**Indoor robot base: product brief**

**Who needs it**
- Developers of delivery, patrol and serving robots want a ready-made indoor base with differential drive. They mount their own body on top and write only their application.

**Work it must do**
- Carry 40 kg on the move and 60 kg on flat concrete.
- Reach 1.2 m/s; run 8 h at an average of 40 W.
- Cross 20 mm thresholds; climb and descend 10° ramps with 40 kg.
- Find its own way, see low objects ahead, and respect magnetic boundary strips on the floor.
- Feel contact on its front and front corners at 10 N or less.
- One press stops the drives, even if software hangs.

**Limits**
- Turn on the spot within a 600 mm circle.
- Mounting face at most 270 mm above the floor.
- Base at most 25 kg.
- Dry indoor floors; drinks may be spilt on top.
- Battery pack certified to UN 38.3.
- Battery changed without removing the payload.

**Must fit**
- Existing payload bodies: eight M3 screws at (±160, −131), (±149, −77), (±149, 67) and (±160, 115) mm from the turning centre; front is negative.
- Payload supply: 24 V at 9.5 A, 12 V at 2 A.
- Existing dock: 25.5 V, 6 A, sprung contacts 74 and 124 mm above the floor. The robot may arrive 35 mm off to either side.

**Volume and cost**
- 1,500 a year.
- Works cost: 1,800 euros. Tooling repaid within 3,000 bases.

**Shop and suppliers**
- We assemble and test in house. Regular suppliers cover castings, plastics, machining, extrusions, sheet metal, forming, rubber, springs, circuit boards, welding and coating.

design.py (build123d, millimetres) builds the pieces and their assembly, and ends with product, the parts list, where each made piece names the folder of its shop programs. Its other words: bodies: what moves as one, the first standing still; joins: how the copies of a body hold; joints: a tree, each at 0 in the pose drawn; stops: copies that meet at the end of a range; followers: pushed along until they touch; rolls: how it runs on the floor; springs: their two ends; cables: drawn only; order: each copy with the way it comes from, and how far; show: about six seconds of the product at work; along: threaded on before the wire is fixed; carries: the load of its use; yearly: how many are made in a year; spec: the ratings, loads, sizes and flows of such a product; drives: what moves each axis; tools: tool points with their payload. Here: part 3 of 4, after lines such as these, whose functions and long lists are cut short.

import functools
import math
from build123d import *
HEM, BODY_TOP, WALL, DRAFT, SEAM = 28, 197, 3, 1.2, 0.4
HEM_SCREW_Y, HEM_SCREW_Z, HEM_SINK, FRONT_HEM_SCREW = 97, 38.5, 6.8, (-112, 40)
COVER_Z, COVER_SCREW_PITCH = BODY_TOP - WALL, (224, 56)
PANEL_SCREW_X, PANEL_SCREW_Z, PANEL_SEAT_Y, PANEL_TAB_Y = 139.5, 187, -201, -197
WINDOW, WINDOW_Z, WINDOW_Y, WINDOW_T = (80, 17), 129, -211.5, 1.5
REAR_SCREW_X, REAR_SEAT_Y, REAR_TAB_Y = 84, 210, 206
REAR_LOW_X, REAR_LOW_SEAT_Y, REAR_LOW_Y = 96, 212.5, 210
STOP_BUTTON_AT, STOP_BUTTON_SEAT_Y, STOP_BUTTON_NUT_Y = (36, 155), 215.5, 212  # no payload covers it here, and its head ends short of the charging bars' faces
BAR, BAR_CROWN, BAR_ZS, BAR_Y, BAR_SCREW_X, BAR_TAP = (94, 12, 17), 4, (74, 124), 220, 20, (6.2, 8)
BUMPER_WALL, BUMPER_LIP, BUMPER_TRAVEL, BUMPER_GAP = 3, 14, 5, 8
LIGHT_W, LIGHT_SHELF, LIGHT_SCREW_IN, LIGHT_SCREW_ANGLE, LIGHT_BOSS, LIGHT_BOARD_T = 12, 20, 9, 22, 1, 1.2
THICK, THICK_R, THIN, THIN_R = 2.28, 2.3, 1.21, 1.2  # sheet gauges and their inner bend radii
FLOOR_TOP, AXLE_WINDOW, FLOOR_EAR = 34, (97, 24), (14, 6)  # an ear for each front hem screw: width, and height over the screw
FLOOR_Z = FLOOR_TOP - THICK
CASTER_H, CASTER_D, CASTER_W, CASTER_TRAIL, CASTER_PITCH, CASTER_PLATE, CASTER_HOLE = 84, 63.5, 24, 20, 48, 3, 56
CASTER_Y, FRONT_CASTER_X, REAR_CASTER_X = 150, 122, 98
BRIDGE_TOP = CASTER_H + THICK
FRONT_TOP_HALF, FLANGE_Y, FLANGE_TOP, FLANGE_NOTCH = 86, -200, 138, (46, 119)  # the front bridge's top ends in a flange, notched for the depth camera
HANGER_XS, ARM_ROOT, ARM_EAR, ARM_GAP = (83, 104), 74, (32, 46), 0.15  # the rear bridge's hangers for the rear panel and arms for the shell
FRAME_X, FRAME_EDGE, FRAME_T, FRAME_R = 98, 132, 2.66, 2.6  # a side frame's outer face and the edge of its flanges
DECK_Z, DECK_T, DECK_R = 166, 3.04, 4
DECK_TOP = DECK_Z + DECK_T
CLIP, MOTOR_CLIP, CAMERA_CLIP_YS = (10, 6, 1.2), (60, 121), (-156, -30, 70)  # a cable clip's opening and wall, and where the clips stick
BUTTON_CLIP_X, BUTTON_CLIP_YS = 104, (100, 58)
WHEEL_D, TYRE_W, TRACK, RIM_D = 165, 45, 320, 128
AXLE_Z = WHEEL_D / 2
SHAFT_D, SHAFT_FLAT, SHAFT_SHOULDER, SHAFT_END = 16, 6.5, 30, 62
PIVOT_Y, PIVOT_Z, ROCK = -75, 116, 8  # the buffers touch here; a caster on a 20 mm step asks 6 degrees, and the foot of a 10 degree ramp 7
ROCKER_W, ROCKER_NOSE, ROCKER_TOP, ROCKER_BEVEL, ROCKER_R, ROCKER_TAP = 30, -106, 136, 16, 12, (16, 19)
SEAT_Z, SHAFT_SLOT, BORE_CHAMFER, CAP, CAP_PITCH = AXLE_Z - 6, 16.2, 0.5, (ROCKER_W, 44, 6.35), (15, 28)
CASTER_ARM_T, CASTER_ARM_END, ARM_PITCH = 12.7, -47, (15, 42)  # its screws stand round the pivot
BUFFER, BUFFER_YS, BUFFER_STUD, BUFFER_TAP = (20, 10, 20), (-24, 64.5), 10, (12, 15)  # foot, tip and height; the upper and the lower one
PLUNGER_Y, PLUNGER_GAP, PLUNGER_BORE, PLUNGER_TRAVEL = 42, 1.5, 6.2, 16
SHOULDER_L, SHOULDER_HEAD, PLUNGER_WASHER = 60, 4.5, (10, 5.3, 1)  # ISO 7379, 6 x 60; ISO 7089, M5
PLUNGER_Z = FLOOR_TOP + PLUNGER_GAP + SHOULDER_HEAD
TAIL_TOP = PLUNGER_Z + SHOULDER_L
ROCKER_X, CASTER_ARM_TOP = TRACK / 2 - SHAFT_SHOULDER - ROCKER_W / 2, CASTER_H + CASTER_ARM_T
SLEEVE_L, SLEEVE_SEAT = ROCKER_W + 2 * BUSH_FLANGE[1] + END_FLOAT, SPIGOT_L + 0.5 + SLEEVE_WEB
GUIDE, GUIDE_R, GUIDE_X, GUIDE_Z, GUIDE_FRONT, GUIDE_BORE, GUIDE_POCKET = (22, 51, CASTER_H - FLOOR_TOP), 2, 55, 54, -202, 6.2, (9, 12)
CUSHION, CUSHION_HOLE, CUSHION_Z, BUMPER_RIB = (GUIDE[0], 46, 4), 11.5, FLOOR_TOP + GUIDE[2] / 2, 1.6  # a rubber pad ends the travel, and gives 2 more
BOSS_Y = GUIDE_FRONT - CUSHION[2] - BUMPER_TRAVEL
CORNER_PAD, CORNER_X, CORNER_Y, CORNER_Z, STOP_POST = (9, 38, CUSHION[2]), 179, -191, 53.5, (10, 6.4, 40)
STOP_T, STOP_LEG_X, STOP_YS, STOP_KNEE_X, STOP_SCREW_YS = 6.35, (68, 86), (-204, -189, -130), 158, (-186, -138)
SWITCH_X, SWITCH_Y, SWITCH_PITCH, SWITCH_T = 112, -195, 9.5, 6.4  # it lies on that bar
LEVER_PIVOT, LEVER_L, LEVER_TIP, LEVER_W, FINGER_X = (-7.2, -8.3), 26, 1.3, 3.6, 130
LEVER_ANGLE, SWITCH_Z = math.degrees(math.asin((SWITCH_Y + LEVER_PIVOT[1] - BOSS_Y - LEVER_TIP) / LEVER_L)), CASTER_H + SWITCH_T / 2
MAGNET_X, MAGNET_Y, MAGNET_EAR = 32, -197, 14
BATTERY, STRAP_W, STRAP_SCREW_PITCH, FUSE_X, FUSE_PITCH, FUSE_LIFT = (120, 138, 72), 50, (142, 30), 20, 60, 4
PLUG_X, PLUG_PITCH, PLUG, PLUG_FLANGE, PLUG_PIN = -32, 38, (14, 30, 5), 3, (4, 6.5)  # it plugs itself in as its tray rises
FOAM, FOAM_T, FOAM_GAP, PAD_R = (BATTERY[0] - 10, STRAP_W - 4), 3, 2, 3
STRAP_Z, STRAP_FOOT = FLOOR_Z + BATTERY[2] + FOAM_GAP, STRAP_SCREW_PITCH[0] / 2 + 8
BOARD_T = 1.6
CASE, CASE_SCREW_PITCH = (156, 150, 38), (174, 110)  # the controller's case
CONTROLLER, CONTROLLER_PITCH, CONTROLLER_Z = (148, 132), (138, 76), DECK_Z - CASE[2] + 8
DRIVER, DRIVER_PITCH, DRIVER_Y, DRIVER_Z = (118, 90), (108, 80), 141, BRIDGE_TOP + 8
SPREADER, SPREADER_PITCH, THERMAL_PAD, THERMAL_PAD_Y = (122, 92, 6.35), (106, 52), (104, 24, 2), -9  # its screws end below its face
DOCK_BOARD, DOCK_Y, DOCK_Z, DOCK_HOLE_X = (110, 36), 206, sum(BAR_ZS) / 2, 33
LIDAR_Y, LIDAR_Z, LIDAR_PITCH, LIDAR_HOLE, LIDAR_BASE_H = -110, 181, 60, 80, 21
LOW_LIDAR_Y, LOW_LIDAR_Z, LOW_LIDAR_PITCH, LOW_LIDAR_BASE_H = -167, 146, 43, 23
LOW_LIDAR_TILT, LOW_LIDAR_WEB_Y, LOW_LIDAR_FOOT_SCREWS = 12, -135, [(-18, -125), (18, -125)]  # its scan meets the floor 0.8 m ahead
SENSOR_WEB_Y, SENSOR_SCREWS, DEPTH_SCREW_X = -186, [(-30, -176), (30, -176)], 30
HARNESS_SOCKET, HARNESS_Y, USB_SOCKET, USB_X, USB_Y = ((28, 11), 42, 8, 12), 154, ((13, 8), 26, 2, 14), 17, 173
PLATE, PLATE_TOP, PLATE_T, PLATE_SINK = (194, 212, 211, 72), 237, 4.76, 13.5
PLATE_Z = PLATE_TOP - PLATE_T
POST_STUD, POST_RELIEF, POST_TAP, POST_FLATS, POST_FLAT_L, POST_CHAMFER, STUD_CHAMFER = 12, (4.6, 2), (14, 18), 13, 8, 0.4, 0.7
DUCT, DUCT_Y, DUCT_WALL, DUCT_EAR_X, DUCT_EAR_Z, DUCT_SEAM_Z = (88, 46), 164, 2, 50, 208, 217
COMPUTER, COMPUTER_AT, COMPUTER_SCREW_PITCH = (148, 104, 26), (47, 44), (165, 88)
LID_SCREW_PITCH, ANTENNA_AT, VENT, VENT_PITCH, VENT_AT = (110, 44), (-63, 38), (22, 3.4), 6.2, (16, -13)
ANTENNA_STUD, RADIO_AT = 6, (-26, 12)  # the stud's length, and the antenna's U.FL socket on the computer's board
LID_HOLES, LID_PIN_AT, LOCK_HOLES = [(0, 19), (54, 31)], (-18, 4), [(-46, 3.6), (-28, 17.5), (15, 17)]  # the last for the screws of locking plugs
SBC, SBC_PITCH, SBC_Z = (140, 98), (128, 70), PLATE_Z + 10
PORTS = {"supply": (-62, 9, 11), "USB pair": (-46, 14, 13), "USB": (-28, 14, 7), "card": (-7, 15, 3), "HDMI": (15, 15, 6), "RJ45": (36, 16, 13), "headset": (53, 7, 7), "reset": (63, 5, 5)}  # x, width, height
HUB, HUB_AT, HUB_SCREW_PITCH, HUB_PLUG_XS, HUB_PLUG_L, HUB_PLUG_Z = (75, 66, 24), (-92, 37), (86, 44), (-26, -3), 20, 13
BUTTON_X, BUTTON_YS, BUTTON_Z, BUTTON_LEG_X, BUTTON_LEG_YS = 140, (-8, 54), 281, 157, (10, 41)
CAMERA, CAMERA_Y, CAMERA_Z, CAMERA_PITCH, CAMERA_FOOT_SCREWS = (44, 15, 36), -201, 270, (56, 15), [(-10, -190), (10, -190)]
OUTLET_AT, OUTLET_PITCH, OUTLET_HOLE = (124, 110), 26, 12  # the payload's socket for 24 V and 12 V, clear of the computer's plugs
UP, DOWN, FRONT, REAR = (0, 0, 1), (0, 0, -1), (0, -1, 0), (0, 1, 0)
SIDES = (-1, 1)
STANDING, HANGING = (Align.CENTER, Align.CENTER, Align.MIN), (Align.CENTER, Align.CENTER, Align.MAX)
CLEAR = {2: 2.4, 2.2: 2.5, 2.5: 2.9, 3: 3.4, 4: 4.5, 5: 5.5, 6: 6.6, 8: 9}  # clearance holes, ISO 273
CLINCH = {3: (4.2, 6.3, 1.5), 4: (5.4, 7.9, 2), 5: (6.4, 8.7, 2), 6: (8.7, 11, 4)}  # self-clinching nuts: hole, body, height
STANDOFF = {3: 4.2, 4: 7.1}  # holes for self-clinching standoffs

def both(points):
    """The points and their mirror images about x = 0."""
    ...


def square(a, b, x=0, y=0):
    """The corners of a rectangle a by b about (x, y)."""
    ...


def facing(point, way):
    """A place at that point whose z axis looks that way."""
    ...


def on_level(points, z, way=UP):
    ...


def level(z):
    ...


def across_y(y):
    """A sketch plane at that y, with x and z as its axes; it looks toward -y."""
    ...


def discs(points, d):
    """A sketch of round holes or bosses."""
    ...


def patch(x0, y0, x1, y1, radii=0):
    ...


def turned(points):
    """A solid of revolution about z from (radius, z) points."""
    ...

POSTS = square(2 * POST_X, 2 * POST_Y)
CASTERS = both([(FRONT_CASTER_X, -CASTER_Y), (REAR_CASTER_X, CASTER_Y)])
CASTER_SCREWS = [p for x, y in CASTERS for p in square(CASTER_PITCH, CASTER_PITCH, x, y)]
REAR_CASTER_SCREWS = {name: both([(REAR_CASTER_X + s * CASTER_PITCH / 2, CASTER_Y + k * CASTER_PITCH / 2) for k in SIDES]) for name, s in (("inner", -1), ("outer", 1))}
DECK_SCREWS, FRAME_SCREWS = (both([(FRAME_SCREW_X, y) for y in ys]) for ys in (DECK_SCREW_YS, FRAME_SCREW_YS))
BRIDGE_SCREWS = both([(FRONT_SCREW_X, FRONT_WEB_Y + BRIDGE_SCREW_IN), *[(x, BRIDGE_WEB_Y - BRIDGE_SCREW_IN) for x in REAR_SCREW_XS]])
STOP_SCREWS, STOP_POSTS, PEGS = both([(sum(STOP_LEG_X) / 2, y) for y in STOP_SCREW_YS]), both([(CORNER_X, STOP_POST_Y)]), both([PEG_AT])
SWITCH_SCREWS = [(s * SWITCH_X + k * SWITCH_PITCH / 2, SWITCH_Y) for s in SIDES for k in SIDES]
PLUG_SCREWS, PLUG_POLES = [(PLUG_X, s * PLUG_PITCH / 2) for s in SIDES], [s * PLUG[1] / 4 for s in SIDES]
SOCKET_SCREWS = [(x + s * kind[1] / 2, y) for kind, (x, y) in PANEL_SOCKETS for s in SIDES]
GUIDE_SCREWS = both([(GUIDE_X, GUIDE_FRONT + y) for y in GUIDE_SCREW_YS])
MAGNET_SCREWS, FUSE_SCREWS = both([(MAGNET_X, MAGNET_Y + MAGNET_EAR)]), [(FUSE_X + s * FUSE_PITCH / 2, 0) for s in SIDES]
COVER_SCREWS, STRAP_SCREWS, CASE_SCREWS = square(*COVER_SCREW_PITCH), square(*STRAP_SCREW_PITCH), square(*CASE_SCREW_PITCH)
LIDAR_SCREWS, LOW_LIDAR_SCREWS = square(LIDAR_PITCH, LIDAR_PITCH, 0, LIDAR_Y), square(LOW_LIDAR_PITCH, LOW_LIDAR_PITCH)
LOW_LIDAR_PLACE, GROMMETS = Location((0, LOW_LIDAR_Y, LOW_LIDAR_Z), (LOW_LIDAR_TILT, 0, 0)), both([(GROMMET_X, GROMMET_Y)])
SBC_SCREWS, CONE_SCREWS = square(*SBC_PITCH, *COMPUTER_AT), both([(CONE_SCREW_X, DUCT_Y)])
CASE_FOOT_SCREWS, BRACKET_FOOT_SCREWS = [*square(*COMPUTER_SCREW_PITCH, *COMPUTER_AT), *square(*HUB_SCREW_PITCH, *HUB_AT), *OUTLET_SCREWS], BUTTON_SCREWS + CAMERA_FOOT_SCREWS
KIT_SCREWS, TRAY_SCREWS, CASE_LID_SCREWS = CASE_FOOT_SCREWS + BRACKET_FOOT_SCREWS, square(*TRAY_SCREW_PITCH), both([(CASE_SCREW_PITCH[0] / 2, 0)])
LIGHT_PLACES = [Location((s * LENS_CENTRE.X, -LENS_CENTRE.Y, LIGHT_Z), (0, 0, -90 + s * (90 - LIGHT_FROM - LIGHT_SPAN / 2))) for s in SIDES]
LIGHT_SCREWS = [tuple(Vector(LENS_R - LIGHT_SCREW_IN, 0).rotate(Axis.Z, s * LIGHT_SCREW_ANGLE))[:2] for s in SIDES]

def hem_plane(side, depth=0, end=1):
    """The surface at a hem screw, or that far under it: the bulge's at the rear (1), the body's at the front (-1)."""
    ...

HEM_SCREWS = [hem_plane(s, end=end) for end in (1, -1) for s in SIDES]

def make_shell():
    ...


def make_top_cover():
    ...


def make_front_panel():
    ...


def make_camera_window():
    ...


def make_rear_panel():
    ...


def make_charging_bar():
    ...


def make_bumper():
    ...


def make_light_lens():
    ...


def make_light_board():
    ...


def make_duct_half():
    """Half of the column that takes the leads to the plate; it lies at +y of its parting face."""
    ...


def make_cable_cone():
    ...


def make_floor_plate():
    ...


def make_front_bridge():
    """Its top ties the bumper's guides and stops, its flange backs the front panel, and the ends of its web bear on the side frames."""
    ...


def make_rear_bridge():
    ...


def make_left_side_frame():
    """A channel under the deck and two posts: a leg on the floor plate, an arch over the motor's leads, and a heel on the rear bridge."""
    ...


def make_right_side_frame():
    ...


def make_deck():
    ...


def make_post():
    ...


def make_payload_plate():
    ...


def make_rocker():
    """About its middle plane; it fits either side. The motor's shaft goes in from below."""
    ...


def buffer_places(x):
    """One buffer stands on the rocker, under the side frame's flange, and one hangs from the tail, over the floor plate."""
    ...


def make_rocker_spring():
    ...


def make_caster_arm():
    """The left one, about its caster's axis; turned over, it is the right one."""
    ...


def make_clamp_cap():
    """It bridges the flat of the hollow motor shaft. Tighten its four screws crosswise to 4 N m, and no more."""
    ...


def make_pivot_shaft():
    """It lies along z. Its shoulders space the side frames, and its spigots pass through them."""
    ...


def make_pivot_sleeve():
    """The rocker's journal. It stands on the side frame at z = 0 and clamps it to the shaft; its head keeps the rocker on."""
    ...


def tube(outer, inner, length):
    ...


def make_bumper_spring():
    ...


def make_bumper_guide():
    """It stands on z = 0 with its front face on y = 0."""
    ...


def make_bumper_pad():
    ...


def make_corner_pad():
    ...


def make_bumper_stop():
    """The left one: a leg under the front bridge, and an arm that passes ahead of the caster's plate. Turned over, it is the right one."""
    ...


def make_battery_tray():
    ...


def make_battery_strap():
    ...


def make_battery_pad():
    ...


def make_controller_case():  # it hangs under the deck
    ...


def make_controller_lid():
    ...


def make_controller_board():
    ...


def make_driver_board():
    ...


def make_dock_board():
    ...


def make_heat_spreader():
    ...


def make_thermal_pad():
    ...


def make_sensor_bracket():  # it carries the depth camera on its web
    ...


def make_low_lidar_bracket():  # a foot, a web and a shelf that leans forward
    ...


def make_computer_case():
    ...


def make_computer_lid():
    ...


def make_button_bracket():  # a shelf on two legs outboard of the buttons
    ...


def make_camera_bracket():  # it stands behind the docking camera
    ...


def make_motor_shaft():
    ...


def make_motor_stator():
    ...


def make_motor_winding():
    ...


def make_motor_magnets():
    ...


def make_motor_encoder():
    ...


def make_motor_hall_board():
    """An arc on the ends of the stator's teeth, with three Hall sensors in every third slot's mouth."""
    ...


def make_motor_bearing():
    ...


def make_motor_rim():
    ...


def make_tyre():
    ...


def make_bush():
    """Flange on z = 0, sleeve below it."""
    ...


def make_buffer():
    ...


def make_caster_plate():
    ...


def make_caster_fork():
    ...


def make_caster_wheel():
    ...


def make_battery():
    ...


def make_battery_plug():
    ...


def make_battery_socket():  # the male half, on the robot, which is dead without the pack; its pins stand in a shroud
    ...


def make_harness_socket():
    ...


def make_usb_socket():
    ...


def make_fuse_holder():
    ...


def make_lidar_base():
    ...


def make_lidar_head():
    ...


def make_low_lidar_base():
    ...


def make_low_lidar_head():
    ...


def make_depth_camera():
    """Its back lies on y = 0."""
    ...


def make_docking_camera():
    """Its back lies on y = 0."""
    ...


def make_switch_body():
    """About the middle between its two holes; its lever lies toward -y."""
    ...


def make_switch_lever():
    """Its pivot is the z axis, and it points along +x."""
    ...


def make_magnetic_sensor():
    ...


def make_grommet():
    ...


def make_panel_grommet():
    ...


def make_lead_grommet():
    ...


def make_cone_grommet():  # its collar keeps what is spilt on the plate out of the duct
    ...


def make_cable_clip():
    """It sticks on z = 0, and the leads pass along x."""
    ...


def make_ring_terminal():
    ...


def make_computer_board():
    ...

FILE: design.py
def make_computer_ports():
    """The sockets along the board's rear edge, flush with the case, and those at both ends of its front edge, on a shield frame."""
    x, y = SBC[0] / 2 - 2, SBC[1] / 2
    with BuildPart() as part:
        with BuildSketch():
            add(patch(-x, 3 - y, x, y - 3))
            add(patch(1 - x, 6 - y, x - 1, y - 6), mode=Mode.SUBTRACT)
            add(discs(square(*SBC_PITCH), 6.4), mode=Mode.SUBTRACT)
        extrude(amount=0.5)
        for at, w, h in PORTS.values():
            extrude(across_y(COMPUTER[1] / 2) * patch(at - w / 2, 0, at + w / 2, h), amount=13)
            extrude(across_y(COMPUTER[1] / 2) * patch(at - w / 2 + 0.8, 0.8, at + w / 2 - 0.8, h - 0.8), amount=2.5, mode=Mode.SUBTRACT)
        for at, w, h in ((-62, 5, 9), (52, 28, 9)):
            extrude(across_y(-y) * patch(at - w / 2, 0, at + w / 2, h), amount=-8)
    return part.part


def make_computer_headers():
    """The row of black headers along the board's front edge."""
    with BuildPart() as part:
        for x0, x1, h in ((-53, -31, 10), (-31, -24, 2), (-24, -14, 5), (-14, -9, 2), (-9, 5, 6)):
            extrude(across_y(-SBC[1] / 2) * patch(x0, 0, x1, h), amount=-2.8)
    return part.part

def make_antenna():
    with BuildPart() as part:
        add(turned([(0, -ANTENNA_STUD), (3, -ANTENNA_STUD), (3, 0), (4.5, 0), (4.5, 2), (2.5, 2), (2.5, 7), (0, 7)]))
        with Locations((0, 0, 10)):
            Sphere(5)
    return part.part


def make_hub_case():
    with BuildPart() as part:
        extrude(patch(-HUB[0] / 2, -HUB[1] / 2, HUB[0] / 2, HUB[1] / 2, 2), amount=HUB[2])
        extrude(patch(-HUB_SCREW_PITCH[0] / 2 - 4.5, -HUB_SCREW_PITCH[1] / 2 - 6, HUB_SCREW_PITCH[0] / 2 + 4.5, HUB_SCREW_PITCH[1] / 2 + 6, 3), amount=THIN)
        extrude(discs(square(*HUB_SCREW_PITCH), CLEAR[3]), amount=THIN, mode=Mode.SUBTRACT)
        for x0, z0, x1, z1 in ((-36, 7, 36, 8), (-6, 2, -2, 13), (28, 4, 34, 19)):  # the seam of its two halves, a catch and a socket
            extrude(across_y(-HUB[1] / 2) * patch(x0, z0, x1, z1), amount=-1.2, mode=Mode.SUBTRACT)
        extrude(across_y(HUB[1] / 2) * patch(14, 8, 32, 15, 1), amount=2.5, mode=Mode.SUBTRACT)  # the socket toward the computer
        extrude(Plane.YZ.offset(HUB[0] / 2) * patch(-8, 6, 8, 19, 1), amount=-2.5, mode=Mode.SUBTRACT)  # RJ45
        for x in HUB_PLUG_XS:  # locking USB-C plugs with their thumbscrews
            extrude(across_y(HUB[1] / 2) * discs([(x + s * 6.5, HUB_PLUG_Z) for s in SIDES], 4.5), amount=-14)
            extrude(across_y(HUB[1] / 2) * patch(x - 9, HUB_PLUG_Z - 4, x + 9, HUB_PLUG_Z + 4, 2), amount=-9)
            extrude(across_y(HUB[1] / 2) * discs([(x, HUB_PLUG_Z)], 6.5), amount=-HUB_PLUG_L)
    return part.part


def make_hub_lid():
    with BuildPart() as part:
        with BuildSketch():
            RectangleRounded(HUB[0], HUB[1], 2)
            with Locations(*square(38, 48)):
                RectangleRounded(8, 7, 1, mode=Mode.SUBTRACT)
            with Locations(*both([(28, 0)])):
                RectangleRounded(7, 18, 1.5, mode=Mode.SUBTRACT)
            RectangleRounded(24, 12, 3, mode=Mode.SUBTRACT)
        extrude(amount=1)
    return part.part


def push_button(head):
    """A 16 mm panel switch: the panel's face is z = 0."""
    with BuildPart() as part:
        add(turned([(0, -29), (5.5, -29), (5.5, -17), (8, -16), (8, 0), *head]))
        with Locations((0, 0, -29)), GridLocations(5, 5, 2, 2):
            Box(2.8, 0.8, 5, align=HANGING)
    return part.part


def make_push_button():
    return push_button([(9.5, 0), (9.5, 1), (8, 3), (6.5, 3), (6.5, 2), (6, 2), (6, 3.5), (0, 4)])


def make_stop_button():
    return push_button([(9, 0), (9, 1.5), (5, 1.5), (5, 3), (9.5, 3), (9.5, 5.5), (7, 6.5), (0, 7)])


def make_payload_socket():  # its mouth looks rearward, and its leads come up through the plate
    with BuildPart() as part:
        extrude(patch(-OUTLET_PITCH / 2 - 4, -5, OUTLET_PITCH / 2 + 4, 5, 3), amount=THIN)
        extrude(patch(-8, -10, 8, 10, 1), amount=9)
        extrude(across_y(10) * discs(both([(1.8, 4.5), (5.4, 4.5)]), 2.6), amount=7, mode=Mode.SUBTRACT)
        extrude(discs(both([(OUTLET_PITCH / 2, 0)]), CLEAR[3]), amount=THIN, mode=Mode.SUBTRACT)
    return part.part


# ================================================================ standard parts
def screw(d, length, head, key, depth):
    """A screw with that head outline and a hexagon socket; the head bears on z = 0."""
    top = max(z for _, z in head)
    with BuildPart() as part:
        add(turned([(0, -length), (0.4 * d, -length), (d / 2, 0.1 * d - length), *head, (0, top)]))
        with BuildSketch(level(top)):
            RegularPolygon(key / 2, 6, major_radius=False)
        extrude(amount=-depth, mode=Mode.SUBTRACT)
    return part.part


@functools.cache
def button_screw(d, length):  # ISO 7380
    across, high, key = {2.5: (4.7, 1.3, 1.5), 3: (5.7, 1.65, 2), 4: (7.6, 2.2, 2.5), 5: (9.5, 2.75, 3), 6: (10.5, 3.3, 4)}[d]
    return screw(d, length, [(d / 2, 0), (across / 2, 0), (across / 2, 0.15 * high), (0.42 * across, 0.55 * high), (0.25 * across, high)], key, 0.6 * high)


@functools.cache
def cap_screw(d, length):  # ISO 4762
    across, key = {2: (3.8, 1.5), 3: (5.5, 2.5), 6: (10, 5), 8: (13, 6)}[d]
    return screw(d, length, [(d / 2, 0), (across / 2, 0), (across / 2, 0.9 * d), (across / 2 - 0.1 * d, d)], key, d / 2)


@functools.cache
def sunk_screw(d, length):  # ISO 10642
    return screw(d, length, [(d / 2, -0.62 * d), (1.12 * d, 0)], 2 * d / 3, 0.4 * d)


@functools.cache
def tapping_screw(d, length):
    r = d / 2
    return turned([(0, -length), (0.2 * r, -length), (r, 0.8 * d - length), (r, 0), (1.9 * r, 0), (1.9 * r, 0.48 * d), (1.25 * r, 0.83 * d), (0, 0.83 * d)])


def make_shoulder_screw():  # ISO 7379, 6 x 60 with M5
    return screw(5, SHOULDER_L + 9.5, [(2.5, -SHOULDER_L), (2.99, -SHOULDER_L), (2.99, 0), (5, 0), (5, SHOULDER_HEAD)], 3, 2.5)


@functools.cache
def clinch_nut(d):
    shank, body, high = CLINCH[d]
    return turned([(d / 2, -0.9), (shank / 2, -0.9), (shank / 2, 0), (body / 2, 0), (body / 2, high), (d / 2, high)])


def standoff(d, length):
    return tube(STANDOFF[d], d, length)


def insert(d, length):
    return turned([(d / 2, 0), (d / 2 + 0.5, 0), (d / 2 + 0.5, -length), (d / 2, -length)])


def hex_nut(d, flats, high):
    with BuildPart() as part:
        with BuildSketch():
            RegularPolygon(flats / 2, 6, major_radius=False)
            Circle(d / 2, mode=Mode.SUBTRACT)
        extrude(amount=high)
    return part.part


def lock_nut():  # ISO 7040, M5
    with BuildPart() as part:
        add(hex_nut(5, 8, 4.7))
        add(turned([(2.5, 4.7), (3.75, 4.7), (3.2, 6.2), (2.5, 6.2)]))
    return part.part


# ================================================================ assembly
if __name__ == "__main__":
    wheels = [Plane((s * TRACK / 2, 0, AXLE_Z), x_dir=(0, s, 0), z_dir=(s, 0, 0)).location for s in SIDES]
    pivots = [Plane((0, PIVOT_Y, PIVOT_Z), x_dir=(0, 1, 0), z_dir=(s, 0, 0)).location for s in SIDES]
    arms = [Location((-FRONT_CASTER_X, -CASTER_Y, CASTER_ARM_TOP), (0, 180, 0)), Location((FRONT_CASTER_X, -CASTER_Y, CASTER_H))]
    casters = [Location((x, y, 0), (0, 0, 180 * (y < 0))) for x, y in CASTERS]
    guides = [Location((s * GUIDE_X, GUIDE_FRONT, FLOOR_TOP)) for s in SIDES]
    bumper_stops = [Location((0, 0, CASTER_H), (0, 180, 0)), Location((0, 0, CASTER_H - STOP_T))]
    plungers = both([(ROCKER_X, PLUNGER_Y)])
    switches = [Location((s * SWITCH_X, SWITCH_Y, SWITCH_Z), (0, 180 * (s < 0), 0)) for s in SIDES]
    clips = [Plane((s * (FRAME_X - FRAME_T), *MOTOR_CLIP), x_dir=(0, 1, 0), z_dir=(-s, 0, 0)).location for s in SIDES]
    clips += [Location((x, y, PLATE_Z), (180, 0, 90)) for x, ys in ((0, CAMERA_CLIP_YS), (BUTTON_CLIP_X, BUTTON_CLIP_YS)) for y in ys]
    computer, hub = Location((*COMPUTER_AT, PLATE_TOP)), Location((*HUB_AT, PLATE_TOP))
    lid_z, cap_z = PLATE_TOP + COMPUTER[2], AXLE_Z - SHAFT_FLAT - CAP[2]
    antenna_at = (COMPUTER_AT[0] + ANTENNA_AT[0], COMPUTER_AT[1] + ANTENNA_AT[1])
    shaft, stator, winding, magnets, encoder = make_motor_shaft(), make_motor_stator(), make_motor_winding(), make_motor_magnets(), make_motor_encoder()
    bearing, rim, tyre, rocker, cap, bush = make_motor_bearing(), make_motor_rim(), make_tyre(), make_rocker(), make_clamp_cap(), make_bush()
    arm, sleeve, buffer, post = make_caster_arm(), make_pivot_sleeve(), make_buffer(), make_post()
    caster_plate, caster_fork, caster_wheel = make_caster_plate(), make_caster_fork(), make_caster_wheel()
    lens, light_board, bar, duct_half, guide = make_light_lens(), make_light_board(), make_charging_bar(), make_duct_half(), make_bumper_guide()

    assembly = Compound(children=[
        Location() * make_floor_plate(),  # Floor plate-1
        Location() * make_front_bridge(),  # Front bridge-1
        Location() * make_rear_bridge(),  # Rear bridge-1
        *[p * clinch_nut(5) for p in on_level(BRIDGE_SCREWS, FLOOR_TOP + THICK)],  # Bridge nut
        *[p * button_screw(5, 8) for p in on_level(BRIDGE_SCREWS, FLOOR_Z, DOWN)],  # Bridge screw
        Location() * make_right_side_frame(),  # Right side frame-1
        Location() * make_left_side_frame(),  # Left side frame-1
        *[p * clinch_nut(5) for p in on_level(FRAME_SCREWS, FLOOR_TOP + FRAME_T)],  # Frame nut
        *[p * button_screw(5, 8) for p in on_level(FRAME_SCREWS, FLOOR_Z, DOWN)],  # Frame screw
        *[p * clinch_nut(6) for p in on_level(REAR_CASTER_SCREWS["outer"], BRIDGE_TOP + FRAME_T) + on_level(REAR_CASTER_SCREWS["inner"], BRIDGE_TOP)],  # Caster nut
        *[p * clinch_nut(6) for p in on_level(DECK_SCREWS + POSTS, DECK_Z - FRAME_T, DOWN)],  # Deck nut
        *[p * caster_plate for p in casters],  # Caster plate
        *[p * caster_fork for p in casters],  # Caster fork
        *[p * Location((0, CASTER_TRAIL, CASTER_D / 2), (0, 90, 0)) * caster_wheel for p in casters],  # Caster wheel
        *[p * button_screw(6, 12) for p in on_level(CASTER_SCREWS, CASTER_H - CASTER_PLATE, DOWN)],  # Caster screw
        *[p * make_grommet() for p in on_level(GROMMETS, CASTER_H)],  # Grommet
        *[p * make_cable_clip() for p in clips],  # Cable clip
        Location() * make_deck(),  # Deck-1
        *[p * button_screw(6, 10) for p in on_level(DECK_SCREWS, DECK_TOP)],  # Deck screw
        *[p * post for p in on_level(POSTS, DECK_TOP)],  # Post
        Location((0, HARNESS_Y, DECK_TOP)) * make_harness_socket(),  # Harness socket-1
        *[p * make_usb_socket() for p in on_level(both([(USB_X, USB_Y)]), DECK_TOP)],  # USB socket
        *[p * clinch_nut(3) for p in on_level(SOCKET_SCREWS, DECK_Z, DOWN)],  # Socket nut
        *[p * button_screw(3, 6) for p in on_level(SOCKET_SCREWS, DECK_TOP + THIN)],  # Socket screw

        *[p * shaft for p in wheels],  # Motor shaft
        *[p * stator for p in wheels],  # Motor stator
        *[p * winding for p in wheels],  # Motor winding
        *[p * encoder for p in wheels],  # Motor encoder
        *[p * make_motor_hall_board() for p in wheels],  # Motor Hall board
        *[p * Pos(0, 0, z) * bearing for p in wheels for z in (-18.9, 17)],  # Motor bearing
        *[p * magnets for p in wheels],  # Motor magnets
        *[p * rim for p in wheels],  # Motor rim
        *[p * tyre for p in wheels],  # Tyre
        pivots[1] * make_pivot_shaft(),  # Pivot shaft-1
        *[p * Pos(0, 0, FRAME_X) * sleeve for p in pivots],  # Pivot sleeve
        *[p * Pos(0, 0, FRAME_X + SLEEVE_SEAT) * cap_screw(8, 20) for p in pivots],  # Pivot screw
        *[Location((s * ROCKER_X, 0, 0)) * rocker for s in SIDES],  # Rocker
        *[p * facing((0, 0, ROCKER_X + k * ROCKER_W / 2), (0, 0, k)) * bush for p in pivots for k in SIDES],  # Bush
        *[p * buffer for s in SIDES for p in buffer_places(s * ROCKER_X)],  # Buffer
        *[p * make_shoulder_screw() for p in on_level(plungers, PLUNGER_Z, DOWN)],  # Plunger screw
        *[p * make_rocker_spring() for p in on_level(plungers, PLUNGER_Z)],  # Rocker spring
        *[p * tube(*PLUNGER_WASHER) for p in on_level(plungers, TAIL_TOP)],  # Plunger washer
        *[p * lock_nut() for p in on_level(plungers, TAIL_TOP + PLUNGER_WASHER[2])],  # Plunger nut
        *[p * cap for p in on_level(both([(ROCKER_X, 0)]), cap_z)],  # Clamp cap
        *[p * cap_screw(6, 20) for s in SIDES for p in on_level(square(*CAP_PITCH, s * ROCKER_X), cap_z, DOWN)],  # Clamp screw
        *[p * arm for p in arms],  # Caster arm
        *[p * cap_screw(6, 25) for s in SIDES for p in on_level(square(*ARM_PITCH, s * ROCKER_X, PIVOT_Y), CASTER_H, DOWN)],  # Arm screw

        Location() * make_bumper(),  # Bumper-1
        *[facing((s * GUIDE_X, BOSS_Y, GUIDE_Z), REAR) * insert(5, 10) for s in SIDES],  # Bumper insert
        *[facing((s * GUIDE_X, BOSS_Y + SHOULDER_L, GUIDE_Z), REAR) * make_shoulder_screw() for s in SIDES],  # Shoulder screw
        *[facing((s * GUIDE_X, BOSS_Y, GUIDE_Z), REAR) * make_bumper_spring() for s in SIDES],  # Bumper spring
        *[p * guide for p in guides],  # Bumper guide
        *[facing((s * GUIDE_X, BOSS_Y + CUSHION[2], CUSHION_Z), FRONT) * make_bumper_pad() for s in SIDES],  # Bumper pad
        *[p * button_screw(4, 12) for p in on_level(GUIDE_SCREWS, FLOOR_Z, DOWN) + on_level(GUIDE_SCREWS, BRIDGE_TOP)],  # Guide screw
        *[facing((s * CORNER_X, CORNER_Y + CORNER_PAD[2], CORNER_Z), FRONT) * make_corner_pad() for s in SIDES],  # Corner pad
        *[p * make_bumper_stop() for p in bumper_stops],  # Bumper stop
        *[p * button_screw(6, 10) for p in on_level(STOP_SCREWS, BRIDGE_TOP)],  # Stop screw
        *[p * tube(*STOP_POST) for p in on_level(STOP_POSTS, CASTER_H - STOP_T, DOWN)],  # Stop post
        *[p * cap_screw(6, 50) for p in on_level(STOP_POSTS, CASTER_H - STOP_T - STOP_POST[2], DOWN)],  # Stop post screw
        *[p * make_switch_body() for p in switches],  # Bumper switch
        *[p * Location(LEVER_PIVOT, -LEVER_ANGLE) * make_switch_lever() for p in switches],  # Switch lever
        *[p * cap_screw(2, 12) for p in on_level(SWITCH_SCREWS, CASTER_H + SWITCH_T)],  # Switch screw
        *[p * make_magnetic_sensor() for p in on_level(both([(MAGNET_X, MAGNET_Y)]), FLOOR_TOP)],  # Magnetic sensor
        *[p * button_screw(3, 8) for p in on_level(MAGNET_SCREWS, FLOOR_Z, DOWN)],  # Magnetic sensor screw

        Location((0, 0, FLOOR_Z - THIN)) * make_battery_tray(),  # Battery tray-1
        *[p * clinch_nut(4) for p in on_level(TRAY_SCREWS, FLOOR_TOP)],  # Tray nut
        *[p * button_screw(4, 6) for p in on_level(TRAY_SCREWS, FLOOR_Z - THIN, DOWN)],  # Tray screw
        Location((0, 0, FLOOR_Z)) * make_battery(),  # Battery-1
        Location((0, 0, STRAP_Z - FOAM_T)) * make_battery_pad(),  # Battery pad-1
        Location((0, 0, FLOOR_Z)) * make_battery_strap(),  # Battery strap-1
        *[p * clinch_nut(4) for p in on_level(STRAP_SCREWS, FLOOR_Z + THIN)],  # Strap nut
        *[p * button_screw(4, 6) for p in on_level(STRAP_SCREWS, FLOOR_Z - THIN, DOWN)],  # Strap screw
        Location((FUSE_X, 0, STRAP_Z + FUSE_LIFT)) * make_fuse_holder(),  # Fuse holder-1
        Location((PLUG_X, 0, STRAP_Z + FUSE_LIFT)) * make_battery_plug(),  # Battery plug-1
        *[p * standoff(3, FUSE_LIFT) for p in on_level(FUSE_SCREWS + PLUG_SCREWS, STRAP_Z)],  # Fuse holder standoff
        *[p * button_screw(3, 6) for p in on_level(FUSE_SCREWS + PLUG_SCREWS, STRAP_Z + FUSE_LIFT + PLUG_FLANGE)],  # Fuse holder screw
        facing((PLUG_X, 0, DECK_Z - CASE[2]), DOWN) * make_battery_socket(),  # Battery socket-1
        *[p * clinch_nut(3) for p in on_level(PLUG_SCREWS, DECK_Z - CASE[2] + THIN)],  # Battery socket nut
        *[p * button_screw(3, 6) for p in on_level(PLUG_SCREWS, DECK_Z - CASE[2] - PLUG_FLANGE, DOWN)],  # Battery socket screw

        Location((0, DRIVER_Y, BRIDGE_TOP)) * make_heat_spreader(),  # Heat spreader-1
        *[p * button_screw(4, 8) for p in on_level(square(*SPREADER_PITCH, 0, DRIVER_Y), CASTER_H, DOWN)],  # Spreader screw
        *[p * standoff(3, 8) for p in on_level(square(*DRIVER_PITCH, 0, DRIVER_Y), BRIDGE_TOP)],  # Driver standoff
        Location((0, DRIVER_Y + THERMAL_PAD_Y, BRIDGE_TOP + SPREADER[2])) * make_thermal_pad(),  # Thermal pad-1
        Location((0, DRIVER_Y, DRIVER_Z)) * make_driver_board(),  # Driver board-1
        *[p * button_screw(3, 6) for p in on_level(square(*DRIVER_PITCH, 0, DRIVER_Y), DRIVER_Z + BOARD_T)],  # Driver screw
        Location((0, 0, DECK_Z - CASE[2])) * make_controller_case(),  # Controller case-1
        *[p * clinch_nut(4) for p in on_level(CASE_SCREWS + CASE_LID_SCREWS, DECK_Z - THIN, DOWN)],  # Case nut
        Location((0, 0, DECK_TOP)) * make_controller_lid(),  # Controller lid-1
        *[p * button_screw(4, 8) for p in on_level(CASE_SCREWS, DECK_TOP) + on_level(CASE_LID_SCREWS, DECK_TOP + THIN)],  # Case screw
        *[p * standoff(3, 8) for p in on_level(square(*CONTROLLER_PITCH), DECK_Z - CASE[2])],  # Controller standoff
        Location((0, 0, CONTROLLER_Z)) * make_controller_board(),  # Controller board-1
        *[p * button_screw(3, 6) for p in on_level(square(*CONTROLLER_PITCH), CONTROLLER_Z + BOARD_T)],  # Controller screw

        Location() * make_sensor_bracket(),  # Sensor bracket-1
        Location() * make_low_lidar_bracket(),  # Low lidar bracket-1
        *[p * clinch_nut(4) for p in on_level(SENSOR_SCREWS + LOW_LIDAR_FOOT_SCREWS, CASTER_H, DOWN)],  # Bracket nut
        *[p * button_screw(4, 6) for p in on_level(SENSOR_SCREWS + LOW_LIDAR_FOOT_SCREWS, BRIDGE_TOP + THIN)],  # Bracket screw
        Location((0, SENSOR_WEB_Y, WINDOW_Z)) * make_depth_camera(),  # Depth camera-1
        *[facing((s * DEPTH_SCREW_X, SENSOR_WEB_Y + THIN, WINDOW_Z - 2), REAR) * button_screw(3, 6) for s in SIDES],  # Depth camera screw
        LOW_LIDAR_PLACE * make_low_lidar_base(),  # Low lidar base-1
        LOW_LIDAR_PLACE * Pos(0, 0, LOW_LIDAR_BASE_H + 0.5) * make_low_lidar_head(),  # Low lidar head-1
        *[LOW_LIDAR_PLACE * p * button_screw(2.5, 5) for p in on_level(LOW_LIDAR_SCREWS, -THIN, DOWN)],  # Low lidar screw
        *[p * tube(7, 3.2, LIDAR_Z - DECK_TOP) for p in on_level(LIDAR_SCREWS, DECK_TOP)],  # Lidar spacer
        Location((0, LIDAR_Y, LIDAR_Z)) * make_lidar_base(),  # Main lidar base-1
        Location((0, LIDAR_Y, LIDAR_Z + LIDAR_BASE_H + 0.5)) * make_lidar_head(),  # Main lidar head-1
        *[p * button_screw(3, 20) for p in on_level(LIDAR_SCREWS, DECK_Z, DOWN)],  # Lidar screw

        Location() * make_shell(),  # Shell-1
        *[p.location * sunk_screw(3, 8) for p in HEM_SCREWS],  # Hem screw
        *[hem_plane(s, WALL + ARM_GAP + THICK).location * Rot(180, 0, 0) * clinch_nut(3) for s in SIDES],  # Hem nut
        *[p * light_board for p in LIGHT_PLACES],  # Light board
        *[p * lens for p in LIGHT_PLACES],  # Light lens
        *[p * q * tapping_screw(2.2, 9.5) for p in LIGHT_PLACES for q in on_level(LIGHT_SCREWS, -WALL - LIGHT_BOSS, DOWN)],  # Light screw
        Location() * make_top_cover(),  # Top cover-1
        *[p * standoff(4, COVER_Z - WALL - DECK_Z) for p in on_level(COVER_SCREWS, DECK_Z)],  # Shell standoff
        *[p * button_screw(4, 12) for p in on_level(COVER_SCREWS, BODY_TOP)],  # Cover screw
        Location() * make_front_panel(),  # Front panel-1
        *[facing((x, FLANGE_Y + THICK, z), FRONT) * make_panel_grommet() for x, z in PEGS],  # Panel grommet
        facing((0, WINDOW_Y, WINDOW_Z), FRONT) * make_camera_window(),  # Camera window-1
        Location() * make_rear_panel(),  # Rear panel-1
        *[facing((s * x, y, PANEL_SCREW_Z), way) * clinch_nut(3) for x, y, way in ((PANEL_SCREW_X, PANEL_TAB_Y + DECK_T, REAR), (REAR_SCREW_X, REAR_TAB_Y - DECK_T, FRONT)) for s in SIDES],  # Panel nut
        *[facing((s * x, y, PANEL_SCREW_Z), way) * button_screw(3, 10) for x, y, way in ((PANEL_SCREW_X, PANEL_SEAT_Y, FRONT), (REAR_SCREW_X, REAR_SEAT_Y, REAR)) for s in SIDES],  # Panel screw
        *[facing((s * REAR_LOW_X, REAR_LOW_Y - THICK, HEM_SCREW_Z), FRONT) * clinch_nut(4) for s in SIDES],  # Hanger nut
        *[facing((s * REAR_LOW_X, REAR_LOW_SEAT_Y, HEM_SCREW_Z), REAR) * button_screw(4, 8) for s in SIDES],  # Hanger screw
        *[Location((0, BAR_Y, z)) * bar for z in BAR_ZS],  # Charging bar
        *[facing((s * BAR_SCREW_X, BAR_Y - WALL, z), FRONT) * button_screw(4, 8) for z in BAR_ZS for s in SIDES],  # Bar screw
        *[facing((0, BAR_Y, z), FRONT) * make_ring_terminal() for z in BAR_ZS],  # Ring terminal
        *[facing((0, BAR_Y - 0.8, z), FRONT) * button_screw(4, 6) for z in BAR_ZS],  # Terminal screw
        facing((0, DOCK_Y, DOCK_Z), FRONT) * make_dock_board(),  # Dock board-1
        *[facing((s * DOCK_HOLE_X, DOCK_Y - BOARD_T, DOCK_Z), FRONT) * tapping_screw(2.9, 9.5) for s in SIDES],  # Dock board screw
        *[Location((0, DUCT_Y, DECK_TOP), (0, 0, turn)) * duct_half for turn in (0, 180)],  # Duct half
        *[facing((s * (DUCT_EAR_X + 0.5), DUCT_Y + 2.5, DUCT_EAR_Z), REAR) * cap_screw(3, 8) for s in SIDES],  # Duct screw
        *[facing((s * (DUCT_EAR_X + 0.5), DUCT_Y - 2.5, DUCT_EAR_Z), FRONT) * hex_nut(3, 5.5, 2.4) for s in SIDES],  # Duct nut

        Location((0, 0, PLATE_Z)) * make_payload_plate(),  # Payload plate-1
        *[p * sunk_screw(6, 16) for p in on_level(POSTS, PLATE_TOP)],  # Plate screw
        Location((0, DUCT_Y, PLATE_Z)) * make_cone_grommet(),  # Cone grommet-1
        *[Location((BUTTON_X, y, PLATE_Z)) * make_lead_grommet() for y in BUTTON_YS],  # Lead grommet
        Location((0, DUCT_Y, PLATE_TOP)) * make_cable_cone(),  # Cable cone-1
        *[p * insert(3, 4) for p in on_level(CONE_SCREWS, PLATE_TOP, DOWN)],  # Cone insert
        *[p * button_screw(3, 8) for p in on_level(CONE_SCREWS, PLATE_Z, DOWN)],  # Cone screw
        *[p * standoff(3, 10) for p in on_level(SBC_SCREWS, PLATE_Z)],  # Computer standoff
        Location((*COMPUTER_AT, SBC_Z)) * make_computer_board(),  # Computer board-1
        Location((*COMPUTER_AT, SBC_Z + BOARD_T)) * make_computer_ports(),  # Computer ports-1
        Location((*COMPUTER_AT, SBC_Z + BOARD_T)) * make_computer_headers(),  # Computer headers-1
        *[p * button_screw(3, 6) for p in on_level(SBC_SCREWS, SBC_Z + BOARD_T)],  # Computer board screw
        computer * make_computer_case(),  # Computer case-1

        *[p * clinch_nut(3) for p in on_level(square(*LID_SCREW_PITCH, *COMPUTER_AT), lid_z - THIN, DOWN)],  # Lid nut
        Location((*COMPUTER_AT, lid_z)) * make_computer_lid(),  # Computer lid-1
        Location((*COMPUTER_AT, lid_z)) * Pos(LID_PIN_AT) * standoff(3, 8),  # Lid standoff-1
        *[p * button_screw(3, 5) for p in on_level(square(*LID_SCREW_PITCH, *COMPUTER_AT), lid_z + THIN)],  # Lid screw
        Location((*antenna_at, lid_z)) * make_antenna(),  # Antenna-1
        facing((*antenna_at, lid_z - THIN), DOWN) * hex_nut(6, 8, 2),  # Antenna nut-1
        hub * make_hub_case(),  # Hub case-1
        hub * Pos(0, 0, HUB[2]) * make_hub_lid(),  # Hub lid-1
        Location((0, 0, PLATE_TOP)) * make_button_bracket(),  # Button bracket-1
        *[Location((BUTTON_X, y, BUTTON_Z)) * make_push_button() for y in BUTTON_YS],  # Push button
        facing((STOP_BUTTON_AT[0], STOP_BUTTON_SEAT_Y, STOP_BUTTON_AT[1]), REAR) * make_stop_button(),  # Stop button-1
        *[p * hex_nut(16, 19, 2.5) for p in [*[Location((BUTTON_X, y, BUTTON_Z - THICK), (180, 0, 30)) for y in BUTTON_YS], facing((STOP_BUTTON_AT[0], STOP_BUTTON_NUT_Y, STOP_BUTTON_AT[1]), FRONT)]],  # Button nut
        Location((0, 0, PLATE_TOP)) * make_camera_bracket(),  # Camera bracket-1
        Location((0, CAMERA_Y, CAMERA_Z)) * make_docking_camera(),  # Docking camera-1
        *[facing((x, CAMERA_Y - 2.5, z), FRONT) * cap_screw(2, 5) for x, z in square(*CAMERA_PITCH, 0, CAMERA_Z)],  # Camera screw
        Location((*OUTLET_AT, PLATE_TOP)) * make_payload_socket(),  # Payload socket-1
        *[p * button_screw(3, 6) for p in on_level(CASE_FOOT_SCREWS, PLATE_TOP + THIN) + on_level(BRACKET_FOOT_SCREWS, PLATE_TOP + THICK)],  # Equipment screw
    ])


# ================================================================ product
def copies(piece, *numbers):
    return [f"{piece}-{n}" for n in numbers]


def run(piece, first, last=None):
    """Copies first to last; with one number, that many from the first."""
    return copies(piece, *(range(first, last + 1) if last else range(1, first + 1)))


def share(piece, k, each):
    """The k-th lot of that many copies."""
    return run(piece, (k - 1) * each + 1, k * each)


def made(name, material, finish):
    return {name: {"folder": name.lower().replace(" ", "_"), "material": material, "finish": finish}}


def bought(name, finish, material, grams, **more):
    return {"bought": name, "finish": finish, "material": material, "grams": grams, **more}


def tapped(d, pitch, starts, way, depth):
    return [{"male": False, "d": d, "pitch": pitch, "from": list(p), "to": list(Vector(p) + Vector(way) * depth)} for p in starts]


def male(d, pitch, z0, z1):
    return [{"male": True, "d": d, "pitch": pitch, "from": [0, 0, z0], "to": [0, 0, z1]}]


def on_side(piece, k, count):
    """Of that many copies that stand right and left by turns, those on the right (1) or the left (2)."""
    return copies(piece, *range(k, count + 1, 2))


def put(names, way=None, travel=30):
    step = {"put": [names] if isinstance(names, str) else names}
    return {**step, "from": list(way), "travel": travel} if way else step


def group(name, *steps):
    return {"group": name, "steps": list(steps)}


def lead(d, colour, points, start="frame", leaves=None, arrives=None):
    """A cable through those points; the first lies on the body named, and it leaves and arrives the ways given."""
    p = [Vector(q) for q in points]
    chords = [b - a for a, b in zip(p, p[1:])]
    ways = [Vector(w).normalized() for w in (leaves or chords[0], *[a / a.dot(a) + b / b.dot(b) for a, b in zip(chords, chords[1:])], arrives or chords[-1])]
    return {"d": d, "finish": f"{colour} plastic", "through": [[start if k == 0 else "frame", list(q), list(w)] for k, (q, w) in enumerate(zip(p, ways))]}


HANDS = {"right": (1, -1), "left": (2, 1)}  # the copy's number, and its side of x
CORNERS = ["front right", "front left", "rear right", "rear left"]
MOTOR = "6.5 inch brushless hub servo motor 24 V 350 W, 6 N m, 18 A peak, three Hall sensors, 4096-count encoder, IP65"
CASTER = "2.5 inch swivel castor with ball races and polyurethane tread, 50 kg"
MAIN_LIDAR, LOW_LIDAR = "time-of-flight lidar 30 m with its motor, 5 V 2 W", "time-of-flight lidar 12 m with its motor, 5 V 1.2 W"
SWITCH, SBC_NAME, HUB_NAME = "subminiature microswitch with long simulated roller lever 0.3 N, 30 V 1 A", "RK3399 single-board computer 12 V 6 W", "USB 3 and Ethernet hub module 5 V 1 W"
WHITE, BLACK, STEEL = "#f4f4f4 plastic", "#1c1c1e plastic", "zinc steel"
PAINT, GREY = "#1e1e20 paint", "#929294 paint"
# The screws of the frame, the casters, the drives and the bumper have a locking patch on their thread, which their names leave out
STANDARD = {
    "ISO7380 M2.5x5": ["Low lidar screw"],
    "ISO7380 M3x5": ["Lid screw"],
    "ISO7380 M3x6": ["Fuse holder screw", "Driver screw", "Controller screw", "Depth camera screw", "Computer board screw", "Equipment screw", "Socket screw", "Battery socket screw"],
    "ISO7380 M3x8": ["Magnetic sensor screw", "Cone screw"],
    "ISO4762 M3x8": ["Duct screw"],
    "ISO7380 M3x10": ["Panel screw"],
    "ISO7380 M3x20": ["Lidar screw"],
    "ISO7380 M4x6": ["Bracket screw", "Strap screw", "Tray screw", "Terminal screw"],
    "ISO7380 M4x8": ["Spreader screw", "Case screw", "Hanger screw", "Bar screw"],
    "ISO7380 M4x12": ["Guide screw", "Cover screw"],
    "ISO7380 M5x8": ["Bridge screw", "Frame screw"],
    "ISO7380 M6x10": ["Deck screw", "Stop screw"],
    "ISO7380 M6x12": ["Caster screw"],
    "ISO4762 M2x5": ["Camera screw"],
    "ISO4762 M2x12": ["Switch screw"],
    "ISO4762 M6x20": ["Clamp screw"],
    "ISO4762 M6x25": ["Arm screw"],
    "ISO4762 M6x50": ["Stop post screw"],
    "ISO4762 M8x20": ["Pivot screw"],
    "ISO10642 M3x8": ["Hem screw"],
    "ISO10642 M6x16": ["Plate screw"],
    "TAPPING 2.2x9.5": ["Light screw"],
    "TAPPING 2.9x9.5": ["Dock board screw"],
    "ISO4032 M3": ["Duct nut"],
    "ISO7040 M5": ["Plunger nut"],
    "ISO7089 M5": ["Plunger washer"],
    "CLINCH M3": ["Panel nut", "Lid nut", "Hem nut", "Socket nut", "Battery socket nut"],
    "CLINCH M4": ["Strap nut", "Tray nut", "Case nut", "Bracket nut", "Hanger nut"],
    "CLINCH M5": ["Bridge nut", "Frame nut"],
    "CLINCH M6": ["Caster nut", "Deck nut"],
    "STANDOFF M3x4": ["Fuse holder standoff"],
    "STANDOFF M3x8": ["Driver standoff", "Controller standoff", "Lid standoff"],
    "STANDOFF M3x10": ["Computer standoff"],
    "STANDOFF M4x25": ["Shell standoff"],
    "INSERT M3x4": ["Cone insert"],
    "INSERT M5x10": ["Bumper insert"],
}
BLACK_SCREWS = ["Plate screw", "Hem screw", "Panel screw", "Hanger screw", "Camera screw", "Equipment screw"]

pieces = {
    **made("Shell", "ABS", WHITE), **made("Top cover", "ABS", "#a4a4a8 plastic"), **made("Bumper", "ABS", WHITE),
    **made("Front panel", "PC-ABS", "#403e44 plastic"), **made("Camera window", "acrylic", "#26242a plastic"),
    **made("Rear panel", "ABS V0", WHITE), **made("Charging bar", "brass C360", "nickel"), **made("Light lens", "PC", "#10f0f4 plastic"),
    **made("Duct half", "ABS", BLACK), **made("Cable cone", "ABS", "#2c2c2e plastic"),
    **made("Payload plate", "aluminium 6061-T6", GREY), **made("Post", "free-cutting steel 11SMnPb30", "nickel"),
    **made("Floor plate", "mild steel S235", PAINT), **made("Front bridge", "mild steel S235", PAINT), **made("Rear bridge", "mild steel S235", PAINT),
    **made("Left side frame", "mild steel S235", PAINT), **made("Right side frame", "mild steel S235", PAINT), **made("Deck", "aluminium 5052-H32", "aluminium"),
    **made("Rocker", "aluminium 6061-T6", "aluminium"), **made("Caster arm", "aluminium 6061-T6", "aluminium"), **made("Clamp cap", "structural steel S355", STEEL),
    **made("Pivot shaft", "steel C45", "blackened steel"), **made("Pivot sleeve", "steel C45", "blackened steel"),
    **made("Bumper spring", "stainless steel 304", "stainless steel"), **made("Bumper guide", "acetal (POM)", "white plastic"), **made("Bumper pad", "rubber EPDM", "black rubber"),
    **made("Bumper stop", "structural steel S355", STEEL), **made("Corner pad", "rubber EPDM", "black rubber"), **made("Rocker spring", "stainless steel 304", "stainless steel"),
    **made("Battery tray", "steel DC01", PAINT), **made("Battery strap", "steel DC01", PAINT), **made("Battery pad", "foam", "black foam"),
    **made("Controller case", "steel DC01", PAINT), **made("Controller lid", "aluminium 5052-H32", "aluminium"),
    **made("Sensor bracket", "steel DC01", PAINT), **made("Low lidar bracket", "steel DC01", PAINT),
    **made("Heat spreader", "aluminium 6061-T6", "aluminium"), **made("Thermal pad", "silicone", "#7fa8d0 rubber"),
    **made("Computer case", "steel DC01", PAINT), **made("Computer lid", "aluminium 5052-H32", "#a0a0a2 paint"),
    **made("Button bracket", "mild steel S235", GREY), **made("Camera bracket", "mild steel S235", GREY),
    **made("Controller board", "FR4", "green"), **made("Driver board", "FR4", "green"), **made("Dock board", "FR4", "green"), **made("Light board", "FR4", "white"),
    **{name: {"bought": size, **({"finish": "blackened steel"} if name in BLACK_SCREWS else {})} for size, names in STANDARD.items() for name in names},
    "Motor shaft": bought(MOTOR, "steel", "steel C45", 110),
    "Motor stator": bought(MOTOR, "dark grey paint", "electrical steel M400-50A", 1000),
    "Motor winding": bought(MOTOR, "copper", "copper", 520),
    "Motor encoder": bought(MOTOR, "green", "FR4", 10),
    "Motor Hall board": bought(MOTOR, "green", "FR4", 1),
    "Motor bearing": bought(MOTOR, "steel", "bearing steel 100Cr6", 40),
    "Motor magnets": bought(MOTOR, "nickel", "mild steel S235", 480),
    "Motor rim": bought(MOTOR, "aluminium", "aluminium A380", 620),
    "Tyre": bought(MOTOR, "black rubber", "rubber NR", 480),
    "Caster plate": bought(CASTER, STEEL, "mild steel S235", 110),
    "Caster fork": bought(CASTER, "blackened steel", "mild steel S235", 95),
    "Caster wheel": bought(CASTER, "#4a3c3c plastic", "TPU", 85),
    "Bush": bought("flanged sintered bronze bush 20 x 24 x 16, oil-filled", "bronze", "sintered bronze", 17),
    "Buffer": bought("conical rubber buffer 20 x 20 with an M6 x 10 stud", "black rubber", "rubber NR", 9, threads=male(6, 1, 0, -BUFFER_STUD)),
    **{name: bought("ISO 7379 shoulder screw 6 x 60, M5", "blackened steel", "alloy steel 42CrMo4", 17, threads=male(5, 0.8, -SHOULDER_L, -SHOULDER_L - 9.5)) for name in ("Shoulder screw", "Plunger screw")},
    "Grommet": bought("cable grommet 12 x 16", "black rubber", "rubber EPDM", 1.5),
    "Panel grommet": bought("rubber grommet 6 x 10", "black rubber", "rubber EPDM", 0.7),
    "Lead grommet": bought("cable grommet 4 x 8", "black rubber", "rubber EPDM", 0.5),
    "Cone grommet": bought("cable grommet 16 x 20 with a raised collar", "black rubber", "rubber EPDM", 3),
    "Cable clip": bought("self-adhesive cable clip 10 x 6", BLACK, "PA6", 0.6),
    "Ring terminal": bought("crimp ring terminal M4, bent 90 degrees, for 1.5 mm2", "tin", "copper", 0.8),
    "Lidar spacer": bought("round spacer 7 x 3.2 x 12", "aluminium", "aluminium 6061-T6", 1),
    "Stop post": bought("round spacer 10 x 6.4 x 40", "aluminium", "aluminium 6061-T6", 5),
    "Battery": bought("lithium-ion battery pack 6S7P 18650, 22.2 V 18 Ah, 50 A peak, with protection board, gauge and thermistor", "#2858b0 plastic", "PVC", 2200),
    "Fuse holder": bought("fuse holder with cover and MIDI fuse 32 V 50 A", BLACK, "PA6-GF30 V0", 30),
    "Battery plug": bought("blind-mate battery plug, female and touch-proof: two 60 A sleeves and four signal sleeves sunk in a keyed insulating nose, floating 2 mm", BLACK, "PA6-GF30 V0", 16),
    "Battery socket": bought("blind-mate battery socket, male: two 60 A pins and four signal pins in a keyed shroud", BLACK, "PA6-GF30 V0", 16),
    "Harness socket": bought("keyed panel socket with latch, 12 poles, 13 A", BLACK, "PA6 V0", 9),
    "USB socket": bought("USB-C panel socket on its lead", BLACK, "PVC", 6),
    "Bumper switch": bought(SWITCH, BLACK, "PBT-GF30", 2),
    "Switch lever": bought(SWITCH, "stainless steel", "stainless steel 304", 0.2),
    "Magnetic sensor": bought("magnetic strip sensor 5 V 0.05 W, potted", BLACK, "PBT-GF30", 8, threads=tapped(3, 0.5, [(0, MAGNET_EAR, 0)], UP, 8)),
    "Main lidar base": bought(MAIN_LIDAR, BLACK, "PC-ABS", 130, threads=tapped(3, 0.5, [(*p, 0) for p in square(LIDAR_PITCH, LIDAR_PITCH)], UP, 7)),
    "Main lidar head": bought(MAIN_LIDAR, BLACK, "PC", 60),
    "Low lidar base": bought(LOW_LIDAR, BLACK, "PC-ABS", 80, threads=tapped(2.5, 0.45, [(*p, 0) for p in square(LOW_LIDAR_PITCH, LOW_LIDAR_PITCH)], UP, 6)),
    "Low lidar head": bought(LOW_LIDAR, "#303034 plastic", "PC", 30),
    "Depth camera": bought("USB 3 depth camera 75 x 51 degrees, 5 V 2 W", BLACK, "aluminium A380", 45, threads=tapped(3, 0.5, both([(DEPTH_SCREW_X, 0, -2)]), FRONT, 6)),
    "Docking camera": bought("USB docking camera with ring light, 5 V 1 W", "#343436 plastic", "PC-ABS", 35),
    "Computer board": bought(SBC_NAME, "#16241c plastic", "FR4", 90),
    "Computer ports": bought(SBC_NAME, "nickel", "brass C260", 35),
    "Computer headers": bought(SBC_NAME, "#38383a plastic", "PA6", 2),
    "Antenna": bought("Wi-Fi stub antenna, M6 bulkhead", BLACK, "brass C360", 6, threads=male(6, 0.75, 0, -ANTENNA_STUD)),
    "Antenna nut": bought("bulkhead nut M6 x 0.75", "brass", "brass C360", 0.5, threads=tapped(6, 0.75, [(0, 0, 0)], UP, 2)),
    "Hub case": bought(HUB_NAME, "#303032 paint", "aluminium 5052-H32", 110),
    "Hub lid": bought(HUB_NAME, "#b0b0b2 paint", "aluminium 5052-H32", 10),
    "Push button": bought("16 mm metal push button switch, latching, 30 V 3 A", "chrome", "stainless steel 304", 18, threads=male(16, 1, 0, -16)),
    "Stop button": bought("16 mm stop button switch, latching, normally closed, 30 V 3 A", "#d01820 paint", "aluminium 6061-T6", 14, threads=male(16, 1, 0, -16)),
    "Button nut": bought("panel nut M16 x 1", "nickel", "brass C360", 2, threads=tapped(16, 1, [(0, 0, 0)], UP, 2.5)),
    "Payload socket": bought("flanged power socket, four poles, 15 A", BLACK, "PA6", 8),
}
pieces["Post"]["threads"] = male(6, 1, -POST_RELIEF[1], -POST_STUD)

STATOR = lambda k: [*[f"Motor {part}-{k}" for part in ("shaft", "stator", "winding", "encoder", "Hall board")], *share("Motor bearing", k, 2)]
ROTOR = lambda k: [f"Motor rim-{k}", f"Motor magnets-{k}", f"Tyre-{k}"]
CASTER_UNIT = lambda k: [f"Caster {part}-{k}" for part in ("plate", "fork", "wheel")]
bodies = {"frame": ["Floor plate-1"], "bumper": ["Bumper-1", *run("Bumper insert", 2), *run("Bumper pad", 2), *run("Corner pad", 2), *run("Shoulder screw", 2)], "main lidar": ["Main lidar head-1"], "low lidar": ["Low lidar head-1"]}
joints = [
    # A hit on a corner rocks the bumper about the far guide: the near switch trips at 0.9 degrees, and the corner's pad lands at 1.2; only its straight travel is listed
    {"name": "bumper", "type": "slide", "on": "frame", "moves": "bumper", "at": [0, GUIDE_FRONT + GUIDE[1] / 2, GUIDE_Z], "axis": REAR, "range": [0, BUMPER_TRAVEL]},
    {"name": "main lidar", "type": "hinge", "on": "frame", "moves": "main lidar", "at": [0, LIDAR_Y, LIDAR_Z + LIDAR_BASE_H], "axis": UP},
    {"name": "low lidar", "type": "hinge", "on": "frame", "moves": "low lidar", "at": list((LOW_LIDAR_PLACE * Pos(0, 0, LOW_LIDAR_BASE_H)).position), "axis": list(Plane(LOW_LIDAR_PLACE).z_dir)},
]
stops = [{"joint": "bumper", "at": 0, "between": ["Shoulder screw-1", "Bumper guide-1"]}, {"joint": "bumper", "at": BUMPER_TRAVEL, "between": ["Bumper pad-1", "Bumper guide-1"]}]
stops += [{"joint": "bumper", "at": BUMPER_TRAVEL, "between": [f"Corner pad-{k}", f"Stop post-{k}"]} for k in (1, 2)]
drives = [
    # Each lidar's own motor turns its head ten times a second; the torques are estimates
    {"joint": "main lidar", "by": ["Main lidar base-1", "Main lidar head-1"], "rated": 0.01, "peak": 0.02, "speed": 3600, "brake": False},
    {"joint": "low lidar", "by": ["Low lidar base-1", "Low lidar head-1"], "rated": 0.005, "peak": 0.01, "speed": 3600, "brake": False},
]
springs, followers = [], []
